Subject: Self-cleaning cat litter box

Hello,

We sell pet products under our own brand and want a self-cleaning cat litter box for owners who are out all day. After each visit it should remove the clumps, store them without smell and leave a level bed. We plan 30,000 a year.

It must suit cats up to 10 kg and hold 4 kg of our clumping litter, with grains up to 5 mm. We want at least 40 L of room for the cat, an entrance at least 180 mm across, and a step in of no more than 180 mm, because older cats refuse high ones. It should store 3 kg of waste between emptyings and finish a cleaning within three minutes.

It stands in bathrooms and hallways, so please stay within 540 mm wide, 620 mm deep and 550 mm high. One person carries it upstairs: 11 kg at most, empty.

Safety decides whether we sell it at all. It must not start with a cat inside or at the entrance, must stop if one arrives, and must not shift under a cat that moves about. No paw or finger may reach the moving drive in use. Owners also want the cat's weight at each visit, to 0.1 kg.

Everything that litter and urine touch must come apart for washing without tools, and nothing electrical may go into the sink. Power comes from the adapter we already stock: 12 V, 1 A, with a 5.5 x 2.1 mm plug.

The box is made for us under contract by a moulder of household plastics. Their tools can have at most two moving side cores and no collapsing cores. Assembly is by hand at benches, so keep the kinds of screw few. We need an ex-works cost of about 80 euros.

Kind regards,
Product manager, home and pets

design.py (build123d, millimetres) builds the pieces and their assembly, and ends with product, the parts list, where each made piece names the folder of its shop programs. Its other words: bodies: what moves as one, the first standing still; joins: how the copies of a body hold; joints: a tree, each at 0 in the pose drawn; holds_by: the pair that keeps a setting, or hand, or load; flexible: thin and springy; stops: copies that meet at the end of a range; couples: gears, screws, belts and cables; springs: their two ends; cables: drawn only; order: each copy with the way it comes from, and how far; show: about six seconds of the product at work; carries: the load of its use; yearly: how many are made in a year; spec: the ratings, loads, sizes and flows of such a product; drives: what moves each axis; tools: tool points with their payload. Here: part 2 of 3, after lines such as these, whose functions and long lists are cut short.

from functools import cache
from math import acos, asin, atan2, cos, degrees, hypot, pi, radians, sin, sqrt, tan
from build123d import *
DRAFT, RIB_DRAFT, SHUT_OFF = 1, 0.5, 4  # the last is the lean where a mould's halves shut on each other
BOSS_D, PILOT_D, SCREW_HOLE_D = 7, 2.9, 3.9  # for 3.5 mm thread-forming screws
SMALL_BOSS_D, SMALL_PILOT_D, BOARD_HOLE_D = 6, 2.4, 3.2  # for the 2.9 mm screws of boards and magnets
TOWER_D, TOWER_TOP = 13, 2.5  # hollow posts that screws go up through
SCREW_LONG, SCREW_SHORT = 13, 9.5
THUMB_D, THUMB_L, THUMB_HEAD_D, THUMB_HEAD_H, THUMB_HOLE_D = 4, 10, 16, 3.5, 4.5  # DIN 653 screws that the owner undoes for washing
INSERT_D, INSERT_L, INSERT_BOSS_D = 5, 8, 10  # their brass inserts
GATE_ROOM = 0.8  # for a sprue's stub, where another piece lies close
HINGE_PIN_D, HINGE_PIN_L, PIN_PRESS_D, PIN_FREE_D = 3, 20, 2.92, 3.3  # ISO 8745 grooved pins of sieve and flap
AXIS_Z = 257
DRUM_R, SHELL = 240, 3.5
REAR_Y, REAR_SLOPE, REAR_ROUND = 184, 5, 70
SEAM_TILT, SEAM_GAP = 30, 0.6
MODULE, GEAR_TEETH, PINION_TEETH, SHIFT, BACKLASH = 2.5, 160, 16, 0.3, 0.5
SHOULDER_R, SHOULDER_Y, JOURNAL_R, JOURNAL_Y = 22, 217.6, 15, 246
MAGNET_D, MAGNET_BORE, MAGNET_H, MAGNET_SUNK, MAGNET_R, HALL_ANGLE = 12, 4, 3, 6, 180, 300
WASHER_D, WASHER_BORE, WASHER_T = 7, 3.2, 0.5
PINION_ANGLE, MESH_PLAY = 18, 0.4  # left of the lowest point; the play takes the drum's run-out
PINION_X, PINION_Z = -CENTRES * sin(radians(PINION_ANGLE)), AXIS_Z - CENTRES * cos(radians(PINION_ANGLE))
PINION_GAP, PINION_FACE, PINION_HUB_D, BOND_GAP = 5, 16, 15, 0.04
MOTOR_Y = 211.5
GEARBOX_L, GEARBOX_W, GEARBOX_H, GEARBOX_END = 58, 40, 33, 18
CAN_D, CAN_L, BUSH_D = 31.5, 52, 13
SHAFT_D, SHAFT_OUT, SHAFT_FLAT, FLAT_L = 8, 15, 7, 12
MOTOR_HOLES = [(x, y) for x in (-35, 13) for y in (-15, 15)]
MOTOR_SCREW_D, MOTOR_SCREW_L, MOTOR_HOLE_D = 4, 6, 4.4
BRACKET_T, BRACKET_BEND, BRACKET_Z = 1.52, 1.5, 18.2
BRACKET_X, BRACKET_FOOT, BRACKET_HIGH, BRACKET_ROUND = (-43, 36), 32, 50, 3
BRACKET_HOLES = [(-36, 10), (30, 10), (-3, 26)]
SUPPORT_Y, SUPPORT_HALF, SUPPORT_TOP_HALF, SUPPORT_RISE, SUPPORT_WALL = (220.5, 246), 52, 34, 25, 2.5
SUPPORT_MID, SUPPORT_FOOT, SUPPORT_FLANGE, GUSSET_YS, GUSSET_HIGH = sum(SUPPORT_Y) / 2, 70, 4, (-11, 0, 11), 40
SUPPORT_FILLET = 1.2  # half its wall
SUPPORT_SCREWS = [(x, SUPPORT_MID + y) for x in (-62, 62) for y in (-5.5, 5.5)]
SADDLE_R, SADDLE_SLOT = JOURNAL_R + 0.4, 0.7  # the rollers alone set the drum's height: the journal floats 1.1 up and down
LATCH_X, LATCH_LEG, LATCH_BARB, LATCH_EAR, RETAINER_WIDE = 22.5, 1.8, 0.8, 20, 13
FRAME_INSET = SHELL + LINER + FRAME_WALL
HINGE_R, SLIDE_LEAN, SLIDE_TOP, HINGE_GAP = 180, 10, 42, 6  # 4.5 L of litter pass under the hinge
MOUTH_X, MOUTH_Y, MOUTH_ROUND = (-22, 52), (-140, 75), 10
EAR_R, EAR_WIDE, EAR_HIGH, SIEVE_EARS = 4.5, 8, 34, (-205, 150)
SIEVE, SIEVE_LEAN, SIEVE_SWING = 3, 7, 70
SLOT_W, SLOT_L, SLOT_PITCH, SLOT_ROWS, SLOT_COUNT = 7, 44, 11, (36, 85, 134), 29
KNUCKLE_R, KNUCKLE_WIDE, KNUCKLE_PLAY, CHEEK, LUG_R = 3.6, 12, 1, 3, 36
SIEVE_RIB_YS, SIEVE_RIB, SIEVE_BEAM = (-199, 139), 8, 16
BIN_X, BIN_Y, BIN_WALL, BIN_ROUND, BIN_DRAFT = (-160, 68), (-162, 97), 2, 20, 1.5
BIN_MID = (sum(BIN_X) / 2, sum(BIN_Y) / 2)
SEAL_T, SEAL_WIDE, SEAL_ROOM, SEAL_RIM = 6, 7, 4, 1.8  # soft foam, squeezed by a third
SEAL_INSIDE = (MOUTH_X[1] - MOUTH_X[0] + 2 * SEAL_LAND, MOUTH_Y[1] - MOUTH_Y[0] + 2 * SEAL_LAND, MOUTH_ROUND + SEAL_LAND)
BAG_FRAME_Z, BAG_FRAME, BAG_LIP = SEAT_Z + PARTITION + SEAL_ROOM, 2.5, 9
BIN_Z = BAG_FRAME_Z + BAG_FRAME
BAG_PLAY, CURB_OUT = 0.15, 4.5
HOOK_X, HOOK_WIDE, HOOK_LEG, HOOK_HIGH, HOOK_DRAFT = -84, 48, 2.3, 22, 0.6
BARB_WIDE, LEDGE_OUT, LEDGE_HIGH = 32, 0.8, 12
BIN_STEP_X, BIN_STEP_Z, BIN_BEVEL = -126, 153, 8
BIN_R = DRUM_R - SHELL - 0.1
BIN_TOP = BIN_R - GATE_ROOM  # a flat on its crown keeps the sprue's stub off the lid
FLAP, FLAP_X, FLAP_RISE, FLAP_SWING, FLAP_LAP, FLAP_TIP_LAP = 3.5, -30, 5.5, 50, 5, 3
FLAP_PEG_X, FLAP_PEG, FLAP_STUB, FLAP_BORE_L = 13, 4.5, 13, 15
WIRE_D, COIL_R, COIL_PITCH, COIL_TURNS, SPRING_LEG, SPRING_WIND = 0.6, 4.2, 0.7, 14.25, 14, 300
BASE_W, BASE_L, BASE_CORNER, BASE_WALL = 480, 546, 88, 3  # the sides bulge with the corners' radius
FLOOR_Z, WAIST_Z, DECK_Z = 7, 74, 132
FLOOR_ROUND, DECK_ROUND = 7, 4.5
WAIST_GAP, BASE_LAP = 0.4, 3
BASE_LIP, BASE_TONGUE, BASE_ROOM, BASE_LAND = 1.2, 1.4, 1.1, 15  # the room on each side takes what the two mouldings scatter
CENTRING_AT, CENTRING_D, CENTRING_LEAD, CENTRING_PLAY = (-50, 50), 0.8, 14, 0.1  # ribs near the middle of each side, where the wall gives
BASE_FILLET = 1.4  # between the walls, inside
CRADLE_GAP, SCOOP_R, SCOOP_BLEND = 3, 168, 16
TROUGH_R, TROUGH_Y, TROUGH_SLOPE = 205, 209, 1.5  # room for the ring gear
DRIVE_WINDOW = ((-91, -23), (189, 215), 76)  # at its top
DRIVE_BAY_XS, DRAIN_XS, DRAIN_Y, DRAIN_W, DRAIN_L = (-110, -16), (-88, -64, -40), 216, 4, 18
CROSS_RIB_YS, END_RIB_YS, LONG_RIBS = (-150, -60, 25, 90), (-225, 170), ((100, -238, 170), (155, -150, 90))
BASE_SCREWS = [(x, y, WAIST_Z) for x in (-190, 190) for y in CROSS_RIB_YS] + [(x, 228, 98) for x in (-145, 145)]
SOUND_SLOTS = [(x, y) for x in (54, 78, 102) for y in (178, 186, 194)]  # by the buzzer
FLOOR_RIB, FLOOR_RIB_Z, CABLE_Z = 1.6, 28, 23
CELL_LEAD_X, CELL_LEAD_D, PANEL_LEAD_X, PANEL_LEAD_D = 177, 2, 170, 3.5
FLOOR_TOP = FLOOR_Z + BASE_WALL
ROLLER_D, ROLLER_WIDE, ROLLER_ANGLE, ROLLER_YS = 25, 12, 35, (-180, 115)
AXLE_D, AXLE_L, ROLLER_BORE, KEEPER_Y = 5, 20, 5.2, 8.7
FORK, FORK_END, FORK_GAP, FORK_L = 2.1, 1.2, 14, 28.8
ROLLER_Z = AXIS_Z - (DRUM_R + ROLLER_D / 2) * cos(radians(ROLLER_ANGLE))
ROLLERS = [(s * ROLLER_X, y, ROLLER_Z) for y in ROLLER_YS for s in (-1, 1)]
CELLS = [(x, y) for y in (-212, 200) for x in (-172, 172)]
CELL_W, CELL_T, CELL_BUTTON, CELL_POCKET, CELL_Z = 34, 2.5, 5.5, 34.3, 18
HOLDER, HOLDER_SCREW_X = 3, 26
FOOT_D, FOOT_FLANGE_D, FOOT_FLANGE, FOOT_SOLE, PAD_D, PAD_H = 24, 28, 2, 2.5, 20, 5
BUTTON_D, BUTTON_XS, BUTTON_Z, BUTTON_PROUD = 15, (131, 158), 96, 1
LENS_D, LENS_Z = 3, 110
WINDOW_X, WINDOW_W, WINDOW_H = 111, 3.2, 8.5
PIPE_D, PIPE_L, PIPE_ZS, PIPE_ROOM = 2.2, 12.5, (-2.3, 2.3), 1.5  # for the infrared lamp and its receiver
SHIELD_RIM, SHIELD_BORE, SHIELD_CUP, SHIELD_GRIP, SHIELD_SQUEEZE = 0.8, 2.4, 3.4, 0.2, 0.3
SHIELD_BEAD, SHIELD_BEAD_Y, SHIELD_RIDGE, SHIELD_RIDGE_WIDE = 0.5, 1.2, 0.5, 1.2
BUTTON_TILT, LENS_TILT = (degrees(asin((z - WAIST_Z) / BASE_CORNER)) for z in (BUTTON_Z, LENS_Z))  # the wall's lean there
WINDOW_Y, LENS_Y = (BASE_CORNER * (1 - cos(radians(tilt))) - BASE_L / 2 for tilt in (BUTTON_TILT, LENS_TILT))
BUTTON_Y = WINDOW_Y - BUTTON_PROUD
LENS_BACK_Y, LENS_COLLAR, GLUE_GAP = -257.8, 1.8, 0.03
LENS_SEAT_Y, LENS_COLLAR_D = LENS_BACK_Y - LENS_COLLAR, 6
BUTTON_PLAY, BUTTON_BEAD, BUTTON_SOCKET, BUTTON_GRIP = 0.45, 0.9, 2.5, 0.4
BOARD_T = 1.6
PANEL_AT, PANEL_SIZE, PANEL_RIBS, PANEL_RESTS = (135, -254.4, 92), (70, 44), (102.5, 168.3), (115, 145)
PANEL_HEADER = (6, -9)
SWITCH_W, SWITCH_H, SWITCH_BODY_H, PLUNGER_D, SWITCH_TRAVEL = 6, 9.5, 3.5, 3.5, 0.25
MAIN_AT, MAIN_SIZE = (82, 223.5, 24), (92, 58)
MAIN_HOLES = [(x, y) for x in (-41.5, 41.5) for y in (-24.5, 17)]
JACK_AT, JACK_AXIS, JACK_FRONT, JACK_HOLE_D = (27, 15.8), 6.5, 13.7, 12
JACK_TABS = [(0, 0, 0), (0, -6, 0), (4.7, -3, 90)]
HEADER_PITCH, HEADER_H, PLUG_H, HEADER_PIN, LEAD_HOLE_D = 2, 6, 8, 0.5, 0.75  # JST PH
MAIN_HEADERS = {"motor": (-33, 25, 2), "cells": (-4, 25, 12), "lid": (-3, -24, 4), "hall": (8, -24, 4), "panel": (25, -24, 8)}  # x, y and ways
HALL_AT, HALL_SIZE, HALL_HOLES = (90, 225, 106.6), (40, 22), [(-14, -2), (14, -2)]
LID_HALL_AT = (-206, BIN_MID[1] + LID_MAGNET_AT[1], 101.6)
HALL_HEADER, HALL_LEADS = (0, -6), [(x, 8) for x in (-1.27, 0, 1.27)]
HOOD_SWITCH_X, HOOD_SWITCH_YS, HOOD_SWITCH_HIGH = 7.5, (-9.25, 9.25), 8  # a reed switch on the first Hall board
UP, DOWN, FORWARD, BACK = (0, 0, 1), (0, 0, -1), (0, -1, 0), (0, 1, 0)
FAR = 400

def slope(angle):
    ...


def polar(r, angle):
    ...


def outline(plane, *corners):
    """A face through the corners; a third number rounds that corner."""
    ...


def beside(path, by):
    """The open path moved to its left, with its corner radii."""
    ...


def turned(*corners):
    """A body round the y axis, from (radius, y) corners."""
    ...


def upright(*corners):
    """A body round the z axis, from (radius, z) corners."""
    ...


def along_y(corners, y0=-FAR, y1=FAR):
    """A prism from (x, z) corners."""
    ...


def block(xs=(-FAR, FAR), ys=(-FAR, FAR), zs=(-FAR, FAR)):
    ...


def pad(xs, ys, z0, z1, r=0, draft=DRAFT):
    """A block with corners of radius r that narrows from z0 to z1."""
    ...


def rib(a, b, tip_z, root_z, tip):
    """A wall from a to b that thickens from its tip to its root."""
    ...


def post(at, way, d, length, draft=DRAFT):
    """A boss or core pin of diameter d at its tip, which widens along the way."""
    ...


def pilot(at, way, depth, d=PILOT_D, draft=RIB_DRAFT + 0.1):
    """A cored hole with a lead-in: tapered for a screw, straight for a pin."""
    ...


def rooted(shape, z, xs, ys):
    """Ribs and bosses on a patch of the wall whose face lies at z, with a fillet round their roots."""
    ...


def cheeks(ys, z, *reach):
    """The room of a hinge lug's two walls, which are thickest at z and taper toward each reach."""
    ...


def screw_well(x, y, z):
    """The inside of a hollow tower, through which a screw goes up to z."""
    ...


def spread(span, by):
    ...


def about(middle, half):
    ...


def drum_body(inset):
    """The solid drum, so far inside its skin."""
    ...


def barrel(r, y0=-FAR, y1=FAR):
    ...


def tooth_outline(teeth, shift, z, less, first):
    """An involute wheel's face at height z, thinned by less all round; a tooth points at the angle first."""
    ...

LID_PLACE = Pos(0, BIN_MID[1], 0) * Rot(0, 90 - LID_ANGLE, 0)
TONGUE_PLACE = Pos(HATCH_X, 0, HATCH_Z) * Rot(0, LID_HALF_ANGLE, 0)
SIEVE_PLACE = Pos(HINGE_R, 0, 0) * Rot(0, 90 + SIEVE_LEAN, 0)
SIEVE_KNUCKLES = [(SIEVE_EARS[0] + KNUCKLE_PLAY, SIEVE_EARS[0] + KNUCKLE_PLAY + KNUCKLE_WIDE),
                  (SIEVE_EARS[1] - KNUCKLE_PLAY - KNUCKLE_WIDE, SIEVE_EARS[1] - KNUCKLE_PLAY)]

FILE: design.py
def make_sieve():
    # lets clean litter into the pocket and swings aside to let it back
    stop = SIEVE_SWING - (180 - SLIDE_LEAN - SEAM_TILT - SIEVE_LEAN)  # where the lugs meet the partition
    with BuildPart() as sieve:
        edge = section(SIEVE_PLACE.inverse() * drum_body(FRAME_INSET), Plane.XY.offset(SIEVE / 2), mode=Mode.PRIVATE)
        extrude(edge, amount=SIEVE, dir=DOWN)
        add(block(xs=(-FAR, -1.5)), mode=Mode.SUBTRACT)
        add([block((-FAR, 8), (-FAR, SIEVE_KNUCKLES[0][1] + 4)), block((-FAR, 8), (SIEVE_KNUCKLES[1][0] - 4, FAR))], mode=Mode.SUBTRACT)
        with BuildSketch():
            for x in SLOT_ROWS:
                with Locations((x, BIN_MID[1])):
                    with GridLocations(0, SLOT_PITCH, 1, SLOT_COUNT):
                        SlotOverall(SLOT_L, SLOT_W)
        extrude(amount=SIEVE, both=True, mode=Mode.SUBTRACT)
        beam = SLOT_ROWS[0] - SLOT_L / 2 - 2.5
        for x, high in ((beam, SIEVE_BEAM), *(((a + b) / 2, SIEVE_RIB) for a, b in zip(SLOT_ROWS, SLOT_ROWS[1:]))):
            add(rib((x, SIEVE_RIB_YS[0]), (x, SIEVE_RIB_YS[1]), high, 0, 1.6))
        for y in SIEVE_RIB_YS:
            add(rib((beam - 1.5, y), (SLOT_ROWS[2], y), SIEVE_BEAM + 1, 0, 1.8) & along_y([(0, 0), (0, SIEVE_BEAM + 2), (SLOT_ROWS[2], SIEVE_RIB), (SLOT_ROWS[2], 0)]))
        lug = [*[polar(EAR_R, angle) for angle in range(270, 89, -45)], (9, 1), (LUG_R, 0), (LUG_R, -1), (*polar(LUG_R, stop), 2), polar(HINGE_GAP - 0.3, stop)]
        for y0, y1 in SIEVE_KNUCKLES:
            add(along_y(lug, y0 - 1, y1 + 1) & cheeks((y0, y1), 0, EAR_R + 1, -LUG_R))
            add([post((0, y0 + 1, 0), BACK, 2 * KNUCKLE_R, KNUCKLE_WIDE - 2, 0), block((0, 10), (y0 + 1, y1 - 1), about(0, SIEVE / 2))])
            add(post((0, y0 - 1, 0), BACK, PIN_FREE_D, KNUCKLE_WIDE + 2, 0), mode=Mode.SUBTRACT)
    return sieve.part


@cache
def bin_body(inset):
    """The waste bin stands on its rim, with a finger room at each end, a step for the lid's catch and a bevel for its tongues."""
    with BuildPart() as body:
        add(pad(spread(BIN_X, -inset), spread(BIN_Y, -inset), BIN_Z, BIN_TOP - inset, BIN_ROUND - inset, BIN_DRAFT))
        add(barrel(BIN_R - inset), mode=Mode.INTERSECT)
        for y in BIN_Y:
            add(pad(about(BIN_MID[0] - 5, 38 + inset), about(y, 20 + inset), DRUM_R, 195 - inset, 10 + inset, 3), mode=Mode.SUBTRACT)
        add(pad((-DRUM_R, BIN_STEP_X + inset), (-FAR, FAR), DRUM_R, BIN_STEP_Z - inset, draft=BIN_DRAFT), mode=Mode.SUBTRACT)
        add(LID_PLACE * TONGUE_PLACE * Rot(0, 25, 0) * block(zs=(-BIN_BEVEL - inset, FAR)), mode=Mode.SUBTRACT)
    return body.part


def both_ends(shape):
    """A shape at the bin's rear end, and its twin at the front."""
    return [shape, shape.mirror(Plane.XZ.offset(-BIN_MID[1]))]


def barb_window():
    """The way in for the mould, under a barb of the bag frame; it leans on the three sides that the cavity shuts on."""
    catch, leg = BIN_Z + LEDGE_HIGH + BAG_PLAY, BIN_Y[1] + LEDGE_OUT + BAG_PLAY + 0.4
    way = pad(about(HOOK_X, BARB_WIDE / 2 + 0.3), (BIN_Y[1] - 0.3, leg + 1), catch, BAG_FRAME_Z, draft=-SHUT_OFF)
    return way & pad((-FAR, FAR), (0, leg), BAG_FRAME_Z, catch, draft=HOOK_DRAFT)


def make_waste_bin():
    with BuildPart() as tub:
        add(bin_body(0))
        ledge = pad(about(HOOK_X, BARB_WIDE / 2 + 2), (BIN_Y[1] - 1.5, BIN_Y[1] + LEDGE_OUT), BIN_Z, BIN_Z + LEDGE_HIGH, draft=HOOK_DRAFT)
        add(both_ends(ledge))  # the bag frame's hooks catch on these
        key = pad(about(2 * BIN_MID[0] - HOOK_X, 1.2), (BIN_Y[1] - 1.5, BIN_Y[1] + LEDGE_OUT + HOOK_LEG), BIN_Z, BIN_Z + LEDGE_HIGH)
        add(both_ends(key))  # and stand on these if the frame is the wrong way round
        add(bin_body(BIN_WALL), mode=Mode.SUBTRACT)
    return tub.part


FLAP_Y = spread(MOUTH_Y, FLAP_LAP)
FLAP_Z = BIN_Z + FLAP_RISE
FLAP_REACH = MOUTH_X[1] + FLAP_TIP_LAP - FLAP_X
SPRING_Y, SPRING_L = FLAP_Y[1] - 1.3, COIL_PITCH * COIL_TURNS
FLAP_EARS = [(FLAP_Y[0] - KNUCKLE_PLAY - EAR_WIDE, FLAP_Y[0] - KNUCKLE_PLAY), (FLAP_Y[1] + KNUCKLE_PLAY, FLAP_Y[1] + KNUCKLE_PLAY + EAR_WIDE)]


def make_bag_frame():
    # holds the bag in the bin and carries the flap
    lip = BIN_WALL + BAG_PLAY  # the bag lies between this lip and the bin's rim
    face, catch = BIN_Y[1] + LEDGE_OUT + BAG_PLAY, BIN_Z + LEDGE_HIGH + BAG_PLAY
    with BuildPart() as frame:
        add(pad(spread(BIN_X, 0.6), spread(BIN_Y, 0.6), BAG_FRAME_Z, BIN_Z, BIN_ROUND + 0.6))
        add(pad(spread(BIN_X, -lip), spread(BIN_Y, -lip), BIN_Z, BIN_Z + BAG_LIP, BIN_ROUND - lip, BIN_DRAFT))
        add(pad(spread(BIN_X, -lip - 1.9), spread(BIN_Y, -lip - 1.9), BIN_Z, BIN_Z + BAG_LIP, BIN_ROUND - lip - 1.9, -DRAFT), mode=Mode.SUBTRACT)
        add(pad(about(FLAP_X, 6), (-FAR, FAR), BIN_Z, BIN_Z + 2 * BAG_LIP, draft=-2), mode=Mode.SUBTRACT)  # ways for the hinge pins
        add(pad(spread(MOUTH_X, 2), spread(MOUTH_Y, 2), BIN_Z, FLAP_Z - FLAP / 2, MOUTH_ROUND + 2))  # the flap's seat
        add(pad(MOUTH_X, MOUTH_Y, BAG_FRAME_Z, FLAP_Z, MOUTH_ROUND, -DRAFT), mode=Mode.SUBTRACT)
        with BuildPart(mode=Mode.PRIVATE) as hook:  # a thumb nail pulls it off the bin's ledge
            for y, z in ((face, BIN_Z + HOOK_HIGH), (BIN_Y[1] - 1, BIN_Z)):
                add(pad(about(HOOK_X, HOOK_WIDE / 2), (y, face + HOOK_LEG), BAG_FRAME_Z, z, draft=HOOK_DRAFT))
            barb = outline(Plane.YZ.offset(HOOK_X), (face + 0.6, catch), (BIN_Y[1] - 0.1, catch), (BIN_Y[1] - 0.1, catch + 0.6), (face + 0.6, catch + 5))
            extrude(barb, amount=BARB_WIDE / 2, both=True)
        add(both_ends(hook.part))
        add(both_ends(barb_window()), mode=Mode.SUBTRACT)
        add(pad((FLAP_X - SPRING_LEG - 1, FLAP_X - 7), about(SPRING_Y, 4), BIN_Z, FLAP_Z - COIL_R - WIRE_D / 2))  # the spring's leg presses here
        x, z = polar(hypot(FLAP_PEG_X, FLAP / 2), FLAP_SWING + degrees(atan2(FLAP / 2, FLAP_PEG_X)))  # where the open flap's pegs meet the ears
        edge = [(-4.2, -FLAP_RISE), (x + 0.2, -FLAP_RISE), (x, z), (x - 0.4, z + 1), (x - 3, z + 1), (-3.9, 2)]
        for y0, y1 in FLAP_EARS:
            ear = Pos(FLAP_X, 0, FLAP_Z) * along_y(edge, y0 - 1, y1 + 1)
            add(ear & cheeks((y0, y1), BIN_Z, FLAP_RISE + z + 2))
            add(post((FLAP_X, y0 - 1, FLAP_Z), BACK, PIN_PRESS_D, EAR_WIDE + 2, 0), mode=Mode.SUBTRACT)
    return frame.part


def make_waste_flap():
    # its weight opens it only near the bottom: on the way back its spring shuts it before the heap in the bin slides
    (front, rear), notch = FLAP_Y, COIL_R + FLAP / 2 + WIRE_D
    with BuildPart() as flap:
        extrude(outline(Plane.XY, (0, front), (FLAP_REACH, front, 10), (FLAP_REACH, rear, 10), (notch, rear), (notch, rear - FLAP_STUB),
                        (0, rear - FLAP_STUB)), amount=FLAP / 2, both=True)
        add(block((FLAP_PEG_X, FLAP_PEG_X + FLAP_PEG), spread(FLAP_Y, FLAP_PEG), about(0, FLAP / 2)))  # stop pegs, clear of the floor where dirt lies
        for y, way in zip(FLAP_Y, (BACK, FORWARD)):
            add(post((0, y, 0), way, 2 * KNUCKLE_R, FLAP_BORE_L + 2, 0))
            add(pilot((0, y, 0), way, FLAP_BORE_L, PIN_FREE_D, 0), mode=Mode.SUBTRACT)
    return flap.part


def make_flap_spring():
    # 17 N mm shut and 20 open, against the flap's 25 N mm of weight
    r, bend = WIRE_D / 2, (FLAP + WIRE_D) / 2
    with BuildPart() as spring:
        add(upright((COIL_R - r - 0.02, -r), (COIL_R + r + 0.02, -r), (COIL_R + r + 0.02, SPRING_L + r), (COIL_R - r - 0.02, SPRING_L + r)))  # the coils
        add(post((0, -COIL_R, 0), (-1, 0, 0), WIRE_D - 0.02, SPRING_LEG, 0))
        with BuildLine(Plane.XY.offset(SPRING_L)):
            CenterArc((COIL_R + bend, 0), bend, 180, -90)
            Line((COIL_R + bend, bend), (COIL_R + bend + SPRING_LEG, bend))
        with BuildSketch(Plane(origin=(COIL_R, 0, SPRING_L), z_dir=BACK)):
            Circle(r - 0.01)
        sweep()
    return spring.part


def make_odour_seal():
    wide, long, r = SEAL_INSIDE
    with BuildPart() as seal:
        with BuildSketch():
            RectangleRounded(wide + 2 * SEAL_WIDE, long + 2 * SEAL_WIDE, r + SEAL_WIDE)
            RectangleRounded(wide, long, r, mode=Mode.SUBTRACT)
        extrude(amount=SEAL_T)
    return seal.part


# ---------------------------------------------------------------- base

@cache
def base_body(inset):
    """The solid base, so far inside its skin: widest at the waist, leaning in above and tucked under below."""
    x, y = BASE_W / 2 - BASE_CORNER, BASE_L / 2 - BASE_CORNER
    with BuildSketch(Plane.XZ) as side:
        with Locations(Location((0, WAIST_Z), 180)):
            Circle(BASE_CORNER - inset)
        with Locations((0, FLOOR_Z + inset)):
            Rectangle(BASE_W, DECK_Z - FLOOR_Z - 2 * inset, align=(Align.MIN, Align.MIN), mode=Mode.INTERSECT)
        for z, r in ((DECK_Z, DECK_ROUND), (FLOOR_Z, FLOOR_ROUND)):
            fillet(side.vertices().sort_by_distance((BASE_CORNER / 2, z, 0))[0], r - inset)
    with BuildPart() as body:
        extrude(Pos(x, 0, 0) * side.sketch, amount=y, dir=BACK)
        revolve(Pos(x, y, 0) * side.sketch, Axis((x, y, 0), UP), 90)
        extrude(Pos(0, y, 0) * Rot(0, 0, 90) * side.sketch, amount=x, dir=(1, 0, 0))
        add(block((0, x), (0, y), (FLOOR_Z + inset, DECK_Z - inset)))
        mirror(about=Plane.YZ)
        mirror(about=Plane.XZ)
    return body.part


def waist_line(inset, z0, z1, draft=0):
    return pad(about(0, BASE_W / 2 - inset), about(0, BASE_L / 2 - inset), z0, z1, BASE_CORNER - inset, draft)


def base_tongue():
    """The top's half of the lap joint, with the tapered ribs that centre it in the floor's lip."""
    face, tip, root = BASE_LIP + BASE_ROOM, WAIST_Z - BASE_LAP + WAIST_GAP, WAIST_Z + BASE_LAND
    sunk = BASE_LIP + CENTRING_PLAY + CENTRING_D / 2 + (WAIST_Z - tip) * slope(CENTRING_LEAD)
    ribs = [at for side in (-1, 1) for by in CENTRING_AT for at in ((side * (BASE_W / 2 - sunk), by, tip), (by, side * (BASE_L / 2 - sunk), tip))]
    with BuildPart() as tongue:
        add(waist_line(face, tip, root))
        add(waist_line(face + BASE_TONGUE, tip, root, DRAFT), mode=Mode.SUBTRACT)
        add([post(at, UP, CENTRING_D, BASE_LAP + 0.5, CENTRING_LEAD) for at in ribs])
    return tongue.part


@cache
def cradle(wall):
    """The drum's room in the base, with the scoop under the ring and the trough for the gear, grown by wall."""
    trough = beside([(TROUGH_R, REAR_Y - 30), (TROUGH_R, TROUGH_Y, 3), (20, TROUGH_Y + (TROUGH_R - 20) * slope(TROUGH_SLOPE))], -wall)
    with BuildPart() as room:
        with Locations((0, 0, AXIS_Z)):
            add(drum_body(-CRADLE_GAP - wall))
            add(barrel(SCOOP_R + wall, -BASE_L, 0))
            add(turned((0, trough[0][1]), *trough, (0, trough[-1][1])))
    return room.part


def base_room():
    """The hollow of the base under deck and cradle, rounded where their walls meet."""
    with BuildPart() as underside:
        add(cradle(BASE_WALL))
        for r in (SCOOP_R, TROUGH_R):
            circles = underside.edges().filter_by(GeomType.CIRCLE).filter_by(lambda edge: abs(edge.radius - r - BASE_WALL) < 0.01)
            fillet(circles.sort_by_distance((0, 0, AXIS_Z))[0], BASE_WALL / 2)
    with BuildPart() as room:
        add(base_body(BASE_WALL))
        add(underside.part, mode=Mode.SUBTRACT)
        fillet(room.edges(Select.NEW), BASE_FILLET)
    return room.part


def roller_window(x, y):
    return pad(about(x, ROLLER_D / 2 + 0.8), about(y, FORK_GAP / 2 - 0.1), ROLLER_Z - 10, ROLLER_Z + 26, 1, -RIB_DRAFT)


def drive_window():
    xs, ys, top = DRIVE_WINDOW
    return pad(xs, ys, top, FLOOR_TOP + 20, draft=-SHUT_OFF)


def panel_holes():
    """The outlines of buttons, lenses and window, in the front face."""
    with BuildSketch(Plane.XZ) as holes:
        with Locations(*[(x, BUTTON_Z) for x in BUTTON_XS]):
            Circle(BUTTON_D / 2 + BUTTON_PLAY)
        with Locations(*[(x, LENS_Z) for x in BUTTON_XS]):
            Circle(LENS_D / 2 + GLUE_GAP)
        with Locations((WINDOW_X, BUTTON_Z)):
            SlotOverall(WINDOW_H + 2 * GLUE_GAP, WINDOW_W + 2 * GLUE_GAP, rotation=90)
    return Pos(0, -BASE_L / 2 - 5, 0) * holes.sketch


def scoop_blend():
    """What is rounded off where the scoop runs out into the deck."""
    with BuildSketch(Plane.XZ) as side:
        with Locations((0, DECK_Z)):
            Rectangle(BASE_W, DECK_Z, align=(Align.CENTER, Align.MAX))
        with Locations((0, AXIS_Z)):
            Circle(SCOOP_R, mode=Mode.SUBTRACT)
        sharp = side.sketch
        fillet(side.vertices().group_by(Axis.Y)[-1].sort_by_distance((0, DECK_Z, 0))[:2], SCOOP_BLEND)
    with BuildPart() as corners:
        extrude(sharp - side.sketch, amount=BASE_L / 2, dir=FORWARD)
    return corners.part


HALL = Pos(HALL_AT) * Rot(180, 0, 0)
LID_HALL = Pos(LID_HALL_AT) * Rot(0, 0, 90) * Rot(180, 0, 0)


def make_base_top():
    between = base_body(BASE_WALL / 2) - cradle(BASE_WALL / 2)
    board = PANEL_AT[1] - BOARD_T - 0.3, PANEL_AT[1]
    with BuildPart() as top:
        add(base_body(0))
        add(base_room(), mode=Mode.SUBTRACT)
        add(block(zs=(0, WAIST_Z + WAIST_GAP)) - base_body(BASE_WALL + 0.5), mode=Mode.SUBTRACT)
        add(base_tongue())
        add(cradle(0), mode=Mode.SUBTRACT)
        add(scoop_blend(), mode=Mode.SUBTRACT)
        add([block(about(x, 3.2), (-FAR, LENS_SEAT_Y), (LENS_Z - 3.2, DECK_Z)) & between for x in BUTTON_XS])  # seats for the lenses' collars
        extrude(panel_holes(), amount=18.5, dir=BACK, mode=Mode.SUBTRACT)
        add([roller_window(x, y) for x, y, z in ROLLERS], mode=Mode.SUBTRACT)
        add(drive_window(), mode=Mode.SUBTRACT)
        hall_screws = [tuple((place * Pos(x, y, 0)).position) for place in (HALL, LID_HALL) for x, y in HALL_HOLES]
        # ribs that hold the rollers' axles down, and the screw bosses
        keepers = [rib((x - 1, y + by), (x + 1, y + by), z + AXLE_D / 2 + 0.1, z + 14, 1.8) for x, y, z in ROLLERS for by in (-KEEPER_Y, KEEPER_Y)]
        add([part & between for part in keepers + [post(at, UP, BOSS_D - 0.4, 45, RIB_DRAFT) for at in BASE_SCREWS]])
        add([post((x, y, DECK_Z - SCREW_LONG), UP, BOSS_D, SCREW_LONG - 1) for x, y in SUPPORT_SCREWS])
        add([post(at, UP, SMALL_BOSS_D - 0.4, DECK_Z - 1 - at[2], RIB_DRAFT) & between for at in hall_screws])
        add([pilot(at, UP, 26 if at[2] == WAIST_Z else 30) for at in BASE_SCREWS] + [pilot((x, y, DECK_Z), DOWN, SCREW_LONG - 2) for x, y in SUPPORT_SCREWS]
            + [pilot(at, UP, 21, SMALL_PILOT_D) for at in hall_screws], mode=Mode.SUBTRACT)
        for x in PANEL_RIBS:  # slotted ribs that the panel board slides into
            add(rib((x, -BASE_L / 2), (x, PANEL_AT[1] + 16), WAIST_Z + 4, DECK_Z, 1.4) & between)
            add(pad((x - 1.9, x + 1.9), board, PANEL_AT[2] + PANEL_SIZE[1] / 2 + 0.3, WAIST_Z + 3, draft=-RIB_DRAFT), mode=Mode.SUBTRACT)
    return top.part


def jack_hole(length=25):
    """The way in for the supply's plug."""
    return post((MAIN_AT[0] + JACK_AT[0], MAIN_AT[1] + JACK_AT[1] + JACK_FRONT - 4, MAIN_AT[2] + BOARD_T + JACK_AXIS), BACK, JACK_HOLE_D, length)


def roller_fork():
    """A shaft that leads grit from a roller's window down to the floor's drain, with slots for the axle; about the axle's middle."""
    floor, seat = FLOOR_TOP - ROLLER_Z, AXLE_D / 2 + 0.05
    low, xs, ys = floor - 0.5, about(0, FORK_L / 2), about(0, FORK_GAP / 2 + 0.25)
    stops = pad(about(0, 1.2), about(0, AXLE_L / 2 + 1.8), 0.5, low, draft=-RIB_DRAFT)  # for the axle's ends
    shaft = pad(spread(xs, FORK_END), spread(ys, FORK), 5, low, 2.5, -RIB_DRAFT) + stops - pad(xs, ys, 5, low, 1.5, RIB_DRAFT)
    with BuildPart() as fork:
        add(rooted(shaft, floor, spread(xs, 6), spread(ys, 7)))
        side = [(seat, -AXLE_D / 2, seat - 0.01), (seat + 0.03, 2), (seat + 0.6, 6)]  # a round seat under a lead-in
        add(along_y([*side, *[(-x, *rest) for x, *rest in side[::-1]]], *about(0, AXLE_L / 2 + 0.3)), mode=Mode.SUBTRACT)
    return fork.part


BRACKET = Pos(PINION_X, MOTOR_Y - BRACKET_T, BRACKET_Z) * Rot(0, 0, 180)


def make_base_floor():
    low, edge = FLOOR_Z + BASE_WALL / 2, PANEL_AT[2] - PANEL_SIZE[1] / 2
    holder_screws = [(x + side * HOLDER_SCREW_X, y, CELL_Z + CELL_T) for x, y in CELLS for side in (-1, 1)]
    bracket_screws = [tuple((BRACKET * Pos(x, y, 0)).position) for x, y in BRACKET_HOLES]
    board_screws = [(MAIN_AT[0] + x, MAIN_AT[1] + y, MAIN_AT[2]) for x, y in MAIN_HOLES]
    with BuildPart(mode=Mode.PRIVATE) as ribs:
        add([rib((-BASE_W / 2, y), (BASE_W / 2, y), FLOOR_RIB_Z, low, FLOOR_RIB) for y in CROSS_RIB_YS])
        for x, d in ((-CELL_LEAD_X, CELL_LEAD_D), (CELL_LEAD_X, CELL_LEAD_D), (PANEL_LEAD_X, PANEL_LEAD_D)):  # the leads are wedged into these slots
            add([pad(about(x, d / 2 - 0.2), about(y, 3), CABLE_Z - 4, FLOOR_RIB_Z + 1, draft=-3) for y in CROSS_RIB_YS], mode=Mode.SUBTRACT)
        add([rib((side * x, y0), (side * x, y1), FLOOR_RIB_Z - 2, low, FLOOR_RIB) for x, y0, y1 in LONG_RIBS for side in (-1, 1)])
        add([rib((x, y), (LONG_RIBS[0][0], y), FLOOR_RIB_Z - 6, low, FLOOR_RIB) for x, y in zip((-LONG_RIBS[0][0], DRIVE_BAY_XS[0]), END_RIB_YS)])
        add([rib((x, END_RIB_YS[1] - 0.7), (x, BASE_L / 2), FLOOR_RIB_Z - 4, low, FLOOR_RIB) for x in DRIVE_BAY_XS])  # they keep dirt from the boards
        for xs, z in ((PANEL_RESTS, edge), (about(PANEL_AT[0], PANEL_SIZE[0] / 2 + 1), edge + 5)):  # the panel board stands on two ribs and between two
            add([rib((x, PANEL_AT[1] - 5), (x, PANEL_AT[1] + 12), z, low, 1.4) for x in xs])
        with Locations(*ROLLERS):
            add(roller_fork())
        with Locations(*CELLS):  # curbs that the load cells lie on
            curb = pad(*[about(0, CELL_W / 2 - 0.2)] * 2, CELL_Z, low, 3, -DRAFT) - pad(*[about(0, CELL_W / 2 - 2.2)] * 2, CELL_Z, low, 1.5)
            add(rooted(curb, FLOOR_TOP, *[about(0, CELL_W / 2 + 2)] * 2))
        for places, d in ((BASE_SCREWS, TOWER_D), (holder_screws + bracket_screws, BOSS_D), (board_screws, SMALL_BOSS_D - 0.4)):
            add([rooted(post((x, y, z), DOWN, d, z - low - 0.5), FLOOR_TOP, about(x, d), about(y, d)) for x, y, z in places])
        add(cradle(BASE_WALL + 0.5), mode=Mode.SUBTRACT)
        add(base_body(BASE_WALL / 4), mode=Mode.INTERSECT)
    with BuildPart() as floor:
        add(base_body(0))
        split(bisect_by=Plane.XY.offset(WAIST_Z), keep=Keep.BOTTOM)
        add(base_body(BASE_WALL), mode=Mode.SUBTRACT)
        add(waist_line(BASE_LIP, WAIST_Z - BASE_LAP + 0.2, DECK_Z), mode=Mode.SUBTRACT)
        add(ribs.part)
        add([screw_well(*at) for at in BASE_SCREWS] + [post((x, y, 0), UP, FOOT_D + 0.7, FLOOR_TOP, 0) for x, y in CELLS]
            + [pilot(at, DOWN, SCREW_LONG - HOLDER + 1) for at in holder_screws] + [pilot(at, DOWN, SCREW_SHORT - 0.9) for at in bracket_screws]
            + [pilot(at, DOWN, SCREW_LONG, SMALL_PILOT_D) for at in board_screws] + [jack_hole()], mode=Mode.SUBTRACT)
        with BuildSketch():  # drains under the rollers and the drive, and the buzzer's slots
            with Locations(*[(x, y + by) for x, y, z in ROLLERS for by in (-DRAIN_W, DRAIN_W)], *[(x, DRAIN_Y) for x in DRAIN_XS], *SOUND_SLOTS):
                SlotOverall(DRAIN_L, DRAIN_W)
        extrude(amount=FLOOR_TOP + 0.5, mode=Mode.SUBTRACT)
    return floor.part


def saddle(grow):
    r = SADDLE_R + grow
    low = AXIS_Z - SADDLE_SLOT - r
    return along_y([(-r, low, r - 0.3), (r, low, r - 0.3), (r + 1, AXIS_Z + 40), (-r - 1, AXIS_Z + 40)])


@cache
def support_body(inset):
    top = AXIS_Z + SUPPORT_RISE
    with BuildPart() as body:
        add(along_y([(inset - SUPPORT_HALF, DECK_Z), (SUPPORT_HALF - inset, DECK_Z), (SUPPORT_TOP_HALF - inset, top - inset),
                     (inset - SUPPORT_TOP_HALF, top - inset)]))
        add(pad((-FAR, FAR), spread(SUPPORT_Y, -inset), DECK_Z, top), mode=Mode.INTERSECT)
        fillet(body.edges().sort_by(SortBy.LENGTH)[-4:], 5 - inset)
        add(saddle(inset), mode=Mode.SUBTRACT)
    return body.part


def make_rear_support():
    # its slot takes the gears' side force and the drum's end drift
    top, flange = AXIS_Z + SUPPORT_RISE, DECK_Z + SUPPORT_FLANGE
    with BuildPart() as support:
        add(support_body(0))
        add(pad(about(0, SUPPORT_FOOT), spread(SUPPORT_Y, 1.5), DECK_Z, flange, 3))
        ledge = support.faces().filter_by(Axis.Z).sort_by(Axis.Z)[1]
        fillet(ledge.inner_wires()[0].edges(), SUPPORT_FILLET)
        gusset = along_y([(1 - SUPPORT_FOOT, flange - 1), (SUPPORT_FOOT - 1, flange - 1), (SUPPORT_HALF - 11, flange + GUSSET_HIGH),
                          (11 - SUPPORT_HALF, flange + GUSSET_HIGH)])
        ribs = [rib((-SUPPORT_FOOT, SUPPORT_MID + y), (SUPPORT_FOOT, SUPPORT_MID + y), flange + GUSSET_HIGH - 1, flange - 0.5, 1.8) for y in GUSSET_YS]
        add(rooted(ribs, flange, about(0, SUPPORT_FOOT + 2), spread(SUPPORT_Y, 0.5)) & gusset)
        with BuildPart(mode=Mode.SUBTRACT) as hollow:
            add(support_body(SUPPORT_WALL))
            walls = hollow.faces().sort_by(SortBy.AREA)[-2:] + hollow.faces().group_by(Axis.Z)[-1]  # front, back and top
            fillet(walls.edges().filter_by_position(Axis.Z, AXIS_Z - 2 * JOURNAL_R, top), SUPPORT_FILLET)
        for x, y in SUPPORT_SCREWS:
            add(post((x, y, DECK_Z), UP, SCREW_HOLE_D, SUPPORT_FLANGE, 0), mode=Mode.SUBTRACT)
        for side in (-1, 1):  # the retainer's legs catch in these
            add(block(sorted((side * (LATCH_X - 0.1), side * (LATCH_X + 3.6))), about(SUPPORT_MID, RETAINER_WIDE / 2 + 0.2), (top - 4, top)), mode=Mode.SUBTRACT)
    return support.part


def make_retainer():
    # a plug over the journal, whose catches let go when their ears are pinched; it holds the mesh, and the box is carried by its base
    top, under = SUPPORT_RISE, SUPPORT_RISE - SUPPORT_WALL - 0.05
    leg, barb, bridge = LATCH_X + LATCH_LEG, LATCH_X - 0.1 - LATCH_BARB, top + 6
    with BuildPart() as retainer:
        with BuildSketch(Plane.XZ):
            with BuildLine():
                Polyline((0, 0), (JOURNAL_R, 0), (JOURNAL_R + 0.5, top), (LATCH_X - 3, top), (LATCH_X - 3, bridge), (LATCH_X, bridge),
                         (LATCH_X, under), (barb, under), (barb, under - 0.6), (LATCH_X + 0.5, under - 4), (leg, under - 4),
                         (leg, top + LATCH_EAR), (LATCH_X, top + LATCH_EAR), (LATCH_X, bridge + 1.6), (LATCH_X - 5, bridge + 1.6),
                         (LATCH_X - 5, top + SUPPORT_WALL), (0, top + SUPPORT_WALL), close=True)
            make_face()
            with Locations((0, SADDLE_SLOT)):
                Circle(SADDLE_R, mode=Mode.SUBTRACT)
            with BuildSketch(mode=Mode.SUBTRACT):
                with Locations((0, top / 2)):
                    Rectangle(2 * JOURNAL_R - 4, top)
                Circle(SADDLE_R + SADDLE_SLOT + 2.4, mode=Mode.SUBTRACT)
            Rectangle(2 * JOURNAL_R + 4, 14, mode=Mode.SUBTRACT)
            mirror(about=Plane.YZ)
        extrude(amount=RETAINER_WIDE / 2, both=True)
    return retainer.part


def make_roller():
    # its tread is crowned
    r, half, hub = ROLLER_D / 2, ROLLER_WIDE / 2, FORK_GAP / 2 - 0.4
    side = [(r - 0.06, half - 0.5), (r - 0.5, half), (r - 2.4, half), (r - 2.5, 1.2, 0.8), (5.1, 1.2, 0.8), (5, hub), (ROLLER_BORE / 2 + 0.4, hub),
            (ROLLER_BORE / 2, hub - 0.4)]
    with BuildPart() as roller:
        add(turned((r, -1), (r, 1), *side, *[(a, -b, *round_by) for a, b, *round_by in side[::-1]]))
    return roller.part


def pinion_bore():
    """Fits the motor's 8 mm shaft and its flat, with room for retaining compound."""
    with BuildSketch() as bore:
        Circle(SHAFT_D / 2 + BOND_GAP)
        with Locations((SHAFT_FLAT + BOND_GAP, 0)):
            Rectangle(SHAFT_D, SHAFT_D, mode=Mode.SUBTRACT)
    return bore.sketch


def make_pinion():
    # sintered, since the flat presses with 65 MPa; its hub stops at the flat's end
    hub = PINION_GAP - (SHAFT_OUT - FLAT_L)
    with BuildPart() as pinion:
        extrude(tooth_outline(PINION_TEETH, SHIFT, 0, 0, 90), amount=PINION_FACE, dir=UP)
        add(post((0, 0, -hub), UP, PINION_HUB_D, hub, 10))
        extrude(pinion_bore(), amount=PINION_FACE, both=True, mode=Mode.SUBTRACT)
    return pinion.part

def make_motor_bracket():
    # three screws free it, with motor and pinion on it
    shaft, wide = PINION_Z - BRACKET_Z, BRACKET_X[1] - BRACKET_X[0]
    with BuildPart() as bracket:
        inside = [(0, BRACKET_HIGH), (0, BRACKET_T, BRACKET_BEND), (BRACKET_FOOT, BRACKET_T)]
        extrude(outline(Plane.YZ.offset(BRACKET_X[0]), *inside, *beside(inside, -BRACKET_T)[::-1]), amount=wide, dir=(1, 0, 0))
        fillet(bracket.edges().filter_by(Axis.Z).group_by(Axis.Y)[-1] + bracket.edges().filter_by(Axis.Y).group_by(Axis.Z)[-1], BRACKET_ROUND)
        with BuildSketch(Plane.XZ):
            with Locations((0, shaft)):
                Circle(BUSH_D / 2 + 0.5)
                with Locations(*MOTOR_HOLES):
                    Circle(MOTOR_HOLE_D / 2)
        extrude(amount=BRACKET_T, mode=Mode.SUBTRACT)
        with BuildSketch():
            with Locations(*BRACKET_HOLES):
                Circle(SCREW_HOLE_D / 2)
        extrude(amount=BRACKET_T, mode=Mode.SUBTRACT)
    return bracket.part


def make_cell_holder():
    # clamps a load cell's frame to the base floor
    half = CELL_POCKET / 2
    with BuildPart() as holder:
        right = [(half + 3, -half - 2.2, 3), (HOLDER_SCREW_X + 5.5, -6, 4), (HOLDER_SCREW_X + 5.5, 6, 4), (half + 3, half + 2.2, 3)]
        extrude(outline(Plane.XY, *right, *[(-x, -y, r) for x, y, r in right]), amount=HOLDER, dir=UP)
        add(pad(about(0, half + 1.9), about(0, half + 1.9), 0, -CELL_T + 0.3, 3))
        add(pad((-half, half), (-half, half), 0, -CELL_T, 1.5, -DRAFT), mode=Mode.SUBTRACT)
        add(pad(about(0, half - 3.5), about(0, half - 3.5), 0, HOLDER, 2, -DRAFT), mode=Mode.SUBTRACT)  # the cell's beam flexes in here
        for y in (-half, half):
            add(rib((-half, y), (half, y), HOLDER + 4, HOLDER - 1, 1.8))
        for side in (-1, 1):
            add(post((side * HOLDER_SCREW_X, 0, 0), UP, SCREW_HOLE_D, HOLDER, 0), mode=Mode.SUBTRACT)
    return holder.part


def make_foot():
    # slides in the base floor and bears on the load cell's button
    top, r, flange_r = CELL_Z - CELL_BUTTON - PAD_H, FOOT_D / 2, FOOT_FLANGE_D / 2
    with BuildPart() as foot:
        add(upright((0, 0), (r - 0.15, 0, 1), (r, top - FOOT_FLANGE), (flange_r, top - FOOT_FLANGE), (flange_r - 0.05, top), (0, top)))
        add(upright((r - 2, top), (r - 2.2, FOOT_SOLE, 0.8), (3.6, FOOT_SOLE, 0.8), (3.5, top)), mode=Mode.SUBTRACT)
        add(post((0, 0, FOOT_SOLE), UP, 3.2, top), mode=Mode.SUBTRACT)
    return foot.part


def slanted(tilt, back):
    """What lies in front of a face that leans back with the wall."""
    return Pos(0, back, 0) * Rot(-tilt, 0, 0) * block((-20, 20), (-20, 0), (-20, 20))


def make_button():
    # silicone: it grips the switch's plunger, and its bead catches behind the wall
    back, r = PANEL_AT[1] - BOARD_T - SWITCH_H - BUTTON_Y + BUTTON_SOCKET, BUTTON_D / 2
    with BuildPart() as button:
        add(post((0, back, 0), FORWARD, BUTTON_D, 14, -RIB_DRAFT))
        add(slanted(BUTTON_TILT, 0), mode=Mode.SUBTRACT)
        fillet(button.faces().sort_by(Axis.Y)[0].edges(), 0.8)
        add(turned((r - 1, back - 1.1), (r + BUTTON_BEAD - 0.1, back - 1.1), (r + BUTTON_BEAD, back - 0.6), (r + BUTTON_BEAD, back), (r - 1, back)))
        add(turned((4, -5), (r - 1.9, -5), (r - 1.7, back), (3.8, back)) - slanted(BUTTON_TILT, 3), mode=Mode.SUBTRACT)
        add(pilot((0, back, 0), FORWARD, BUTTON_SOCKET, PLUNGER_D - BUTTON_GRIP, 0), mode=Mode.SUBTRACT)
    return button.part


def make_indicator_lens():
    with BuildPart() as lens:
        add(post((0, LENS_BACK_Y - LENS_Y, 0), FORWARD, LENS_D, 10, 0))
        add(slanted(LENS_TILT, 0), mode=Mode.SUBTRACT)
        add(post((0, LENS_BACK_Y - LENS_Y, 0), FORWARD, LENS_COLLAR_D, LENS_COLLAR))  # glued to its seat
    return lens.part


PIPE_BACK, SHIELD_BACK = (PANEL_AT[1] - BOARD_T - WINDOW_Y + by for by in (-PIPE_ROOM, SHIELD_SQUEEZE))


def make_status_window():
    # a light pipe, dark but clear to infrared: through two of them the sensor sees a cat that stands at the entrance
    with BuildPart() as window:
        add(post((0, 0, 0), FORWARD, PIPE_D, PIPE_L, -RIB_DRAFT - 0.05))
    return window.part


def shield_bores():
    """A cup over the lamp and one over the receiver, each with a bore that touches its pipe only at two beads."""
    cup, bore, floor = SHIELD_CUP / 2, SHIELD_BORE / 2, PIPE_BACK - 2 * GATE_ROOM  # the pipe's gate stands free in the cup
    narrow, wide = ((PIPE_D - SHIELD_GRIP) / 2 - (PIPE_BACK - y) * slope(RIB_DRAFT) for y in (SHIELD_BEAD_Y, floor))
    room = turned((0, -3), (bore, -3), (bore, SHIELD_BEAD_Y), (narrow, SHIELD_BEAD_Y), (narrow, SHIELD_BEAD_Y + SHIELD_BEAD),
                  (bore, SHIELD_BEAD_Y + 2 * SHIELD_BEAD), (bore, floor - 2 * SHIELD_BEAD), (wide, floor - SHIELD_BEAD), (wide, floor),
                  (cup, floor), (cup, SHIELD_BACK), (0, SHIELD_BACK))
    return [Pos(0, 0, z) * room for z in PIPE_ZS]


def make_light_shield():
    # black silicone: its nose fills the slot and its lips lie on the board, so that no light passes from lamp to receiver inside
    with BuildPart() as shield:
        for grow, back in ((SHIELD_RIM, BASE_WALL + 0.25), (SHIELD_GRIP / 2, 0)):  # the shoulder behind the wall, then the nose
            with BuildSketch(Plane.XZ.offset(-SHIELD_BACK)):
                SlotOverall(WINDOW_H + 2 * grow, WINDOW_W + 2 * grow, rotation=90)
            extrude(amount=SHIELD_BACK + 3)
            add(slanted(BUTTON_TILT, back), mode=Mode.SUBTRACT)
        # a ridge shades the receiver's mouth from the lamp's pipe
        add(block(about(0, (WINDOW_W + SHIELD_GRIP) / 2), (-SHIELD_RIDGE, SHIELD_BEAD_Y), about(0, SHIELD_RIDGE_WIDE / 2)))
        add(shield_bores(), mode=Mode.SUBTRACT)
    return shield.part


# ---------------------------------------------------------------- boards

def header_pins(x, y, ways):
    return [(x + HEADER_PITCH * (k - (ways - 1) / 2), y) for k in range(ways)]


def bare_board(size, holes, leads):
    with BuildPart() as board:
        with BuildSketch():
            RectangleRounded(*size, 1.5)
            for at, d in [(at, BOARD_HOLE_D) for at in holes] + [(at, LEAD_HOLE_D) for at in leads]:
                with Locations(at):
                    Circle(d / 2, mode=Mode.SUBTRACT)
        extrude(amount=BOARD_T)
    return board.part


def make_main_board():
    with BuildPart() as board:
        add(bare_board(MAIN_SIZE, MAIN_HOLES, [at for header in MAIN_HEADERS.values() for at in header_pins(*header)]))
        with BuildSketch():
            for x, y, turn in JACK_TABS:
                with Locations((JACK_AT[0] - x, JACK_AT[1] - y)):
                    SlotOverall(3, 1, rotation=turn)
        extrude(amount=BOARD_T, mode=Mode.SUBTRACT)
    return board.part


def make_panel_board():
    return bare_board(PANEL_SIZE, [], header_pins(*PANEL_HEADER, 8))


def make_hall_board():
    return bare_board(HALL_SIZE, HALL_HOLES, header_pins(*HALL_HEADER, 4) + HALL_LEADS + [(HOOD_SWITCH_X, y) for y in HOOD_SWITCH_YS])


# ---------------------------------------------------------------- bought parts

@cache
def make_tapping_screw(d, length):
    head, high = {3.5: (6.6, 2.9), 2.9: (5.5, 2.4)}[d]
    with BuildPart() as screw:
        add(upright((0, -length), (0.1 * d, -length), (d / 2, 0.8 * d - length), (d / 2, 0), (head / 2, 0), (head / 2, high, high / 2), (0, high)))
        with Locations((0, 0, high)):
            Box(0.55 * head, 0.7, 2.4, mode=Mode.SUBTRACT)
            Box(0.7, 0.55 * head, 2.4, mode=Mode.SUBTRACT)
    return screw.part


def make_motor_screw():
    r, tip = MOTOR_SCREW_D / 2, -MOTOR_SCREW_L
    with BuildPart() as screw:
        add(upright((0, tip), (r - 0.45, tip), (r, tip + 0.5), (r, 0), (3.8, 0), (3.8, 0.4), (3.3, 1.2, 2), (1.7, 2.2), (0, 2.2)))
        with BuildSketch(Plane.XY.offset(2.2)):
            RegularPolygon(1.25, 6, major_radius=False)
        extrude(amount=-1.4, mode=Mode.SUBTRACT)
    return screw.part


def make_thumb_screw():
    with BuildPart() as screw:
        add(make_pin(THUMB_HEAD_D, THUMB_HEAD_H, 0.4))
        with Locations((0, 0, THUMB_HEAD_H / 2)), PolarLocations(THUMB_HEAD_D / 2, 46):
            Box(0.6, 0.6, THUMB_HEAD_H, rotation=(0, 0, 45), mode=Mode.SUBTRACT)  # knurl
        with Locations((0, 0, -THUMB_L)):
            add(make_pin(THUMB_D, THUMB_L + 1, 0.4))
    return screw.part


def make_insert():
    return upright((THUMB_D / 2, 0), (INSERT_D / 2, 0), (INSERT_D / 2, -INSERT_L), (THUMB_D / 2, -INSERT_L))


def make_pin(d, length, edge):
    with BuildPart() as pin:
        Cylinder(d / 2, length, align=(Align.CENTER, Align.CENTER, Align.MIN))
        chamfer(pin.edges().filter_by(GeomType.CIRCLE), edge)
    return pin.part


def make_ring(d, bore, high):
    return upright((bore / 2, 0), (d / 2, 0), (d / 2, high), (bore / 2, high))


def make_rubber_pad():
    return upright((0, 0), (PAD_D / 2, 0), (PAD_D / 2 - 1.6, -PAD_H), (0, -PAD_H))


def make_load_cell():
    with BuildPart() as cell:
        with BuildSketch():
            RectangleRounded(CELL_W, CELL_W, 3)
            RectangleRounded(26, 26, 2, mode=Mode.SUBTRACT)
            with Locations((0, 2)):
                Rectangle(8, 24)  # the beam with its gauges
            with Locations((0, -9)):
                Rectangle(22, 4)
            with Locations((-9, -2), (9, -2)):
                Rectangle(4, 16)
        extrude(amount=CELL_T)
        add([block((x - 2, x + 2), (-3, 3), (-1.5, 0)) for x in (-9, 9)])
        add(block((-11, 11), (-4, 4), (-3.5, -1.5)))  # the bridge that carries the button
        add(upright((0, -3.5), (4, -3.5), (3, -CELL_BUTTON), (0, -CELL_BUTTON)))
        add(pad((-3.5, 3.5), (-4, 10), CELL_T, CELL_T + 1.2, 2, 20))  # potting
    return cell.part


def make_gearbox():
    with BuildPart() as gearbox:
        add(pad((GEARBOX_END - GEARBOX_L, GEARBOX_END), about(0, GEARBOX_W / 2), 0, -GEARBOX_H, 3, 0))
        add(post((0, 0, 0), UP, BUSH_D, 1, 0))
        add(post((0, 0, 1), DOWN, SHAFT_D + 0.1, GEARBOX_H + 1, 0), mode=Mode.SUBTRACT)
        add([post((x, y, 0), DOWN, MOTOR_SCREW_D, MOTOR_SCREW_L, 0) for x, y in MOTOR_HOLES], mode=Mode.SUBTRACT)
    return gearbox.part


CAN_BACK, TAG_Y = GEARBOX_END - GEARBOX_L - CAN_L, 10.4


def make_motor_can():
    with BuildPart() as motor:
        add(post((CAN_BACK, 0, -GEARBOX_H / 2), (1, 0, 0), CAN_D, CAN_L, 0))
        fillet(motor.faces().sort_by(Axis.X)[0].edges(), 1.5)
        add(post((CAN_BACK, 0, -GEARBOX_H / 2), (-1, 0, 0), 12.6, 2.4, 0))
    return motor.part


def make_motor_tags():
    with BuildPart() as tags:
        with Locations(*[(CAN_BACK - 4, y, -GEARBOX_H / 2) for y in (-TAG_Y, TAG_Y)]):
            Box(8, 0.5, 2.8)
            Cylinder(0.6, 3, rotation=(90, 0, 0), mode=Mode.SUBTRACT)
    return tags.part


def make_motor_shaft():
    with BuildPart() as shaft:
        with Locations((0, 0, -GEARBOX_H)):
            add(make_pin(SHAFT_D, GEARBOX_H + SHAFT_OUT, 0.4))
        add(block((SHAFT_FLAT - SHAFT_D / 2, SHAFT_D), zs=(SHAFT_OUT - FLAT_L, SHAFT_OUT)), mode=Mode.SUBTRACT)
    return shaft.part


def make_power_socket():
    """A 5.5 x 2.1 barrel socket."""
    mouth = (0, -JACK_FRONT, JACK_AXIS)
    with BuildPart() as socket:
        add(block((-4.5, 4.5), (-JACK_FRONT, 3.5 - JACK_FRONT), (0, 11)))
        add(block((-4.5, 4.5), (-JACK_FRONT, 0.8), (0, JACK_AXIS)))
        add(post(mouth, BACK, 8.1, JACK_FRONT + 0.8, 0))
        add(post(mouth, BACK, 6.4, 9.5, 0), mode=Mode.SUBTRACT)
        add(post((0, 1 - JACK_FRONT, JACK_AXIS), BACK, 2, 9, 0))
        for x, y, turn in JACK_TABS:
            with Locations(Location((x, y, -1), turn)):
                Box(2.4, 0.5, 5)
    return socket.part


def make_switch_body():
    with BuildPart() as body:
        Box(SWITCH_W, SWITCH_W, SWITCH_BODY_H, align=(Align.CENTER, Align.CENTER, Align.MIN))
        add([block((-4.5, 4.5), about(y, 0.35), (0, 0.3)) for y in (-2.25, 2.25)])
        add(post((0, 0, SWITCH_BODY_H - 0.8 - SWITCH_TRAVEL), UP, PLUNGER_D + 0.2, 3, 0), mode=Mode.SUBTRACT)
    return body.part


def make_switch_plunger():
    with BuildPart() as plunger:
        with Locations((0, 0, SWITCH_BODY_H - 0.8)):
            add(make_pin(PLUNGER_D, SWITCH_H - SWITCH_BODY_H + 0.8, 0.15))
    return plunger.part


def make_hood_switch():
    """A moulded reed switch on bent leads, whose shoulders stand on the board."""
    wire = HEADER_PIN / 2
    with BuildPart() as switch:
        add(block(about(0, 1.3), about(0, 7.5), about(HOOD_SWITCH_HIGH, 1.3)))
        add(block(about(0, wire), about(0, HOOD_SWITCH_YS[1] + wire), about(HOOD_SWITCH_HIGH, wire)))
        for y in HOOD_SWITCH_YS:
            add(block(about(0, wire), about(y, wire), (-BOARD_T - 1, HOOD_SWITCH_HIGH)))
            add(block(about(0, 0.6), about(y, 0.6), (0, 0.4)))
    return switch.part


@cache
def make_plug(ways, contact=HEADER_PIN - 0.03):
    """A keyed JST PH housing with its crimped contacts."""
    half = HEADER_PITCH * (ways - 1) / 2 + 1.1
    with BuildPart() as plug:
        add(block((-half, half), (-2.2, 1.1), (1.5, PLUG_H)))
        add(block((-half - 0.8, half + 0.8), (-2.8, 1.7), (HEADER_H, PLUG_H - 1)))
        add(block((-0.6, 0.6), (1.1, 1.7), (2.5, HEADER_H)))  # key
        add([block(about(x, contact / 2), about(0, contact / 2), (0, 5.5)) for x, y in header_pins(0, 0, ways)], mode=Mode.SUBTRACT)
    return plug.part


@cache
def make_header(ways):
    half = HEADER_PITCH * (ways - 1) / 2 + 1.95
    with BuildPart() as header:
        add(block((-half, half), (-2.8, 1.7), (0, HEADER_H)))
        add(make_plug(ways, HEADER_PIN), mode=Mode.SUBTRACT)
        add([block(about(x, HEADER_PIN / 2), about(0, HEADER_PIN / 2), (-3.4, 0)) for x, y in header_pins(0, 0, ways)])
    return header.part


# ---------------------------------------------------------------- assembly

def facing(at, way):
    return Plane(origin=at, z_dir=way).location


def copies(name, count, first=1):
    return [f"{name}-{k}" for k in range(first, first + count)]


ON_AXIS = Pos(0, 0, AXIS_Z)
DRUM = ON_AXIS * Rot(0, -SEAM_TILT, 0)
MOTOR = Pos(PINION_X, MOTOR_Y, PINION_Z) * Rot(90, 0, 0) * Rot(0, 0, 180)
SHAFT = MOTOR * Rot(0, 0, -PINION_ANGLE)
PANEL = Pos(PANEL_AT) * Rot(90, 0, 0)
LID = DRUM * LID_PLACE
SPRING = DRUM * Pos(FLAP_X, SPRING_Y, FLAP_Z) * Rot(90, 0, 0)
SWITCH_AT = [(x - PANEL_AT[0], BUTTON_Z - PANEL_AT[2]) for x in BUTTON_XS]
SOCKETS = {name: Pos(MAIN_AT) * Pos(x, y, BOARD_T) for name, (x, y, ways) in MAIN_HEADERS.items()}
SOCKETS |= {"on hall": HALL * Pos(*HALL_HEADER, BOARD_T), "on lid hall": LID_HALL * Pos(*HALL_HEADER, BOARD_T),
            "on panel": PANEL * Pos(*PANEL_HEADER, 0) * Rot(180, 0, 0)}
FOUR_WAY, EIGHT_WAY = ["hall", "lid", "on hall", "on lid hall"], ["panel", "on panel"]

if __name__ == "__main__":
    long_screw, short_screw, board_screw = make_tapping_screw(3.5, SCREW_LONG), make_tapping_screw(3.5, SCREW_SHORT), make_tapping_screw(2.9, SCREW_SHORT)
    hinge_pin, axle = make_pin(HINGE_PIN_D, HINGE_PIN_L, 0.3), make_pin(AXLE_D, AXLE_L, 0.5)
    magnet, washer = make_ring(MAGNET_D, MAGNET_BORE, MAGNET_H), make_ring(WASHER_D, WASHER_BORE, WASHER_T)
    roller, motor_screw, thumb_screw, insert, hall_board = make_roller(), make_motor_screw(), make_thumb_screw(), make_insert(), make_hall_board()
    foot, rubber_pad, load_cell, cell_holder = make_foot(), make_rubber_pad(), make_load_cell(), make_cell_holder()
    button, lens, switch_body, plunger = make_button(), make_indicator_lens(), make_switch_body(), make_switch_plunger()
    assembly = Compound(children=[
        Pos() * make_base_floor(),  # Base floor-1
        Pos() * make_base_top(),  # Base top-1
        *[facing((x, y, z - TOWER_TOP), DOWN) * long_screw for x, y, z in BASE_SCREWS],  # Base screw
        *[Pos(x, y, PAD_H) * foot for x, y in CELLS],  # Foot
        *[Pos(x, y, PAD_H) * rubber_pad for x, y in CELLS],  # Rubber pad
        *[Pos(x, y, CELL_Z) * load_cell for x, y in CELLS],  # Load cell
        *[Pos(x, y, CELL_Z + CELL_T) * cell_holder for x, y in CELLS],  # Cell holder
        *[Pos(x + side * HOLDER_SCREW_X, y, CELL_Z + CELL_T + HOLDER) * long_screw for x, y in CELLS for side in (-1, 1)],  # Holder screw
        *[Pos(at) * roller for at in ROLLERS],  # Roller
        *[facing((x, y - AXLE_L / 2, z), BACK) * axle for x, y, z in ROLLERS],  # Roller axle
        BRACKET * make_motor_bracket(),  # Motor bracket-1
        *[BRACKET * Pos(x, y, BRACKET_T) * short_screw for x, y in BRACKET_HOLES],  # Bracket screw
        MOTOR * make_gearbox(),  # Worm gearbox-1
        MOTOR * make_motor_can(),  # Motor-1
        MOTOR * make_motor_tags(),  # Motor tags-1
        SHAFT * make_motor_shaft(),  # Motor shaft-1
        *[MOTOR * Pos(x, y, BRACKET_T) * motor_screw for x, y in MOTOR_HOLES],  # Motor screw
        SHAFT * Pos(0, 0, PINION_GAP) * make_pinion(),  # Pinion-1
        Pos(MAIN_AT) * make_main_board(),  # Main board-1
        Pos(MAIN_AT) * Pos(*JACK_AT, BOARD_T) * Rot(0, 0, 180) * make_power_socket(),  # Power socket-1
        *[Pos(MAIN_AT) * Pos(x, y, BOARD_T) * board_screw for x, y in MAIN_HOLES],  # Board screw
        *[place * hall_board for place in (HALL, LID_HALL)],  # Hall board
        HALL * Pos(HOOD_SWITCH_X, 0, 0) * Rot(180, 0, 0) * make_hood_switch(),  # Hood switch-1
        *[place * Pos(x, y, BOARD_T) * board_screw for place in (HALL, LID_HALL) for x, y in HALL_HOLES],  # Board screw
        PANEL * make_panel_board(),  # Panel board-1
        *[PANEL * Pos(x, y, BOARD_T) * switch_body for x, y in SWITCH_AT],  # Switch body
        *[PANEL * Pos(x, y, BOARD_T) * plunger for x, y in SWITCH_AT],  # Switch plunger
        SOCKETS["motor"] * make_header(2),  # Two-way header-1
        SOCKETS["motor"] * make_plug(2),  # Two-way plug-1
        *[SOCKETS[name] * make_header(4) for name in FOUR_WAY],  # Four-way header
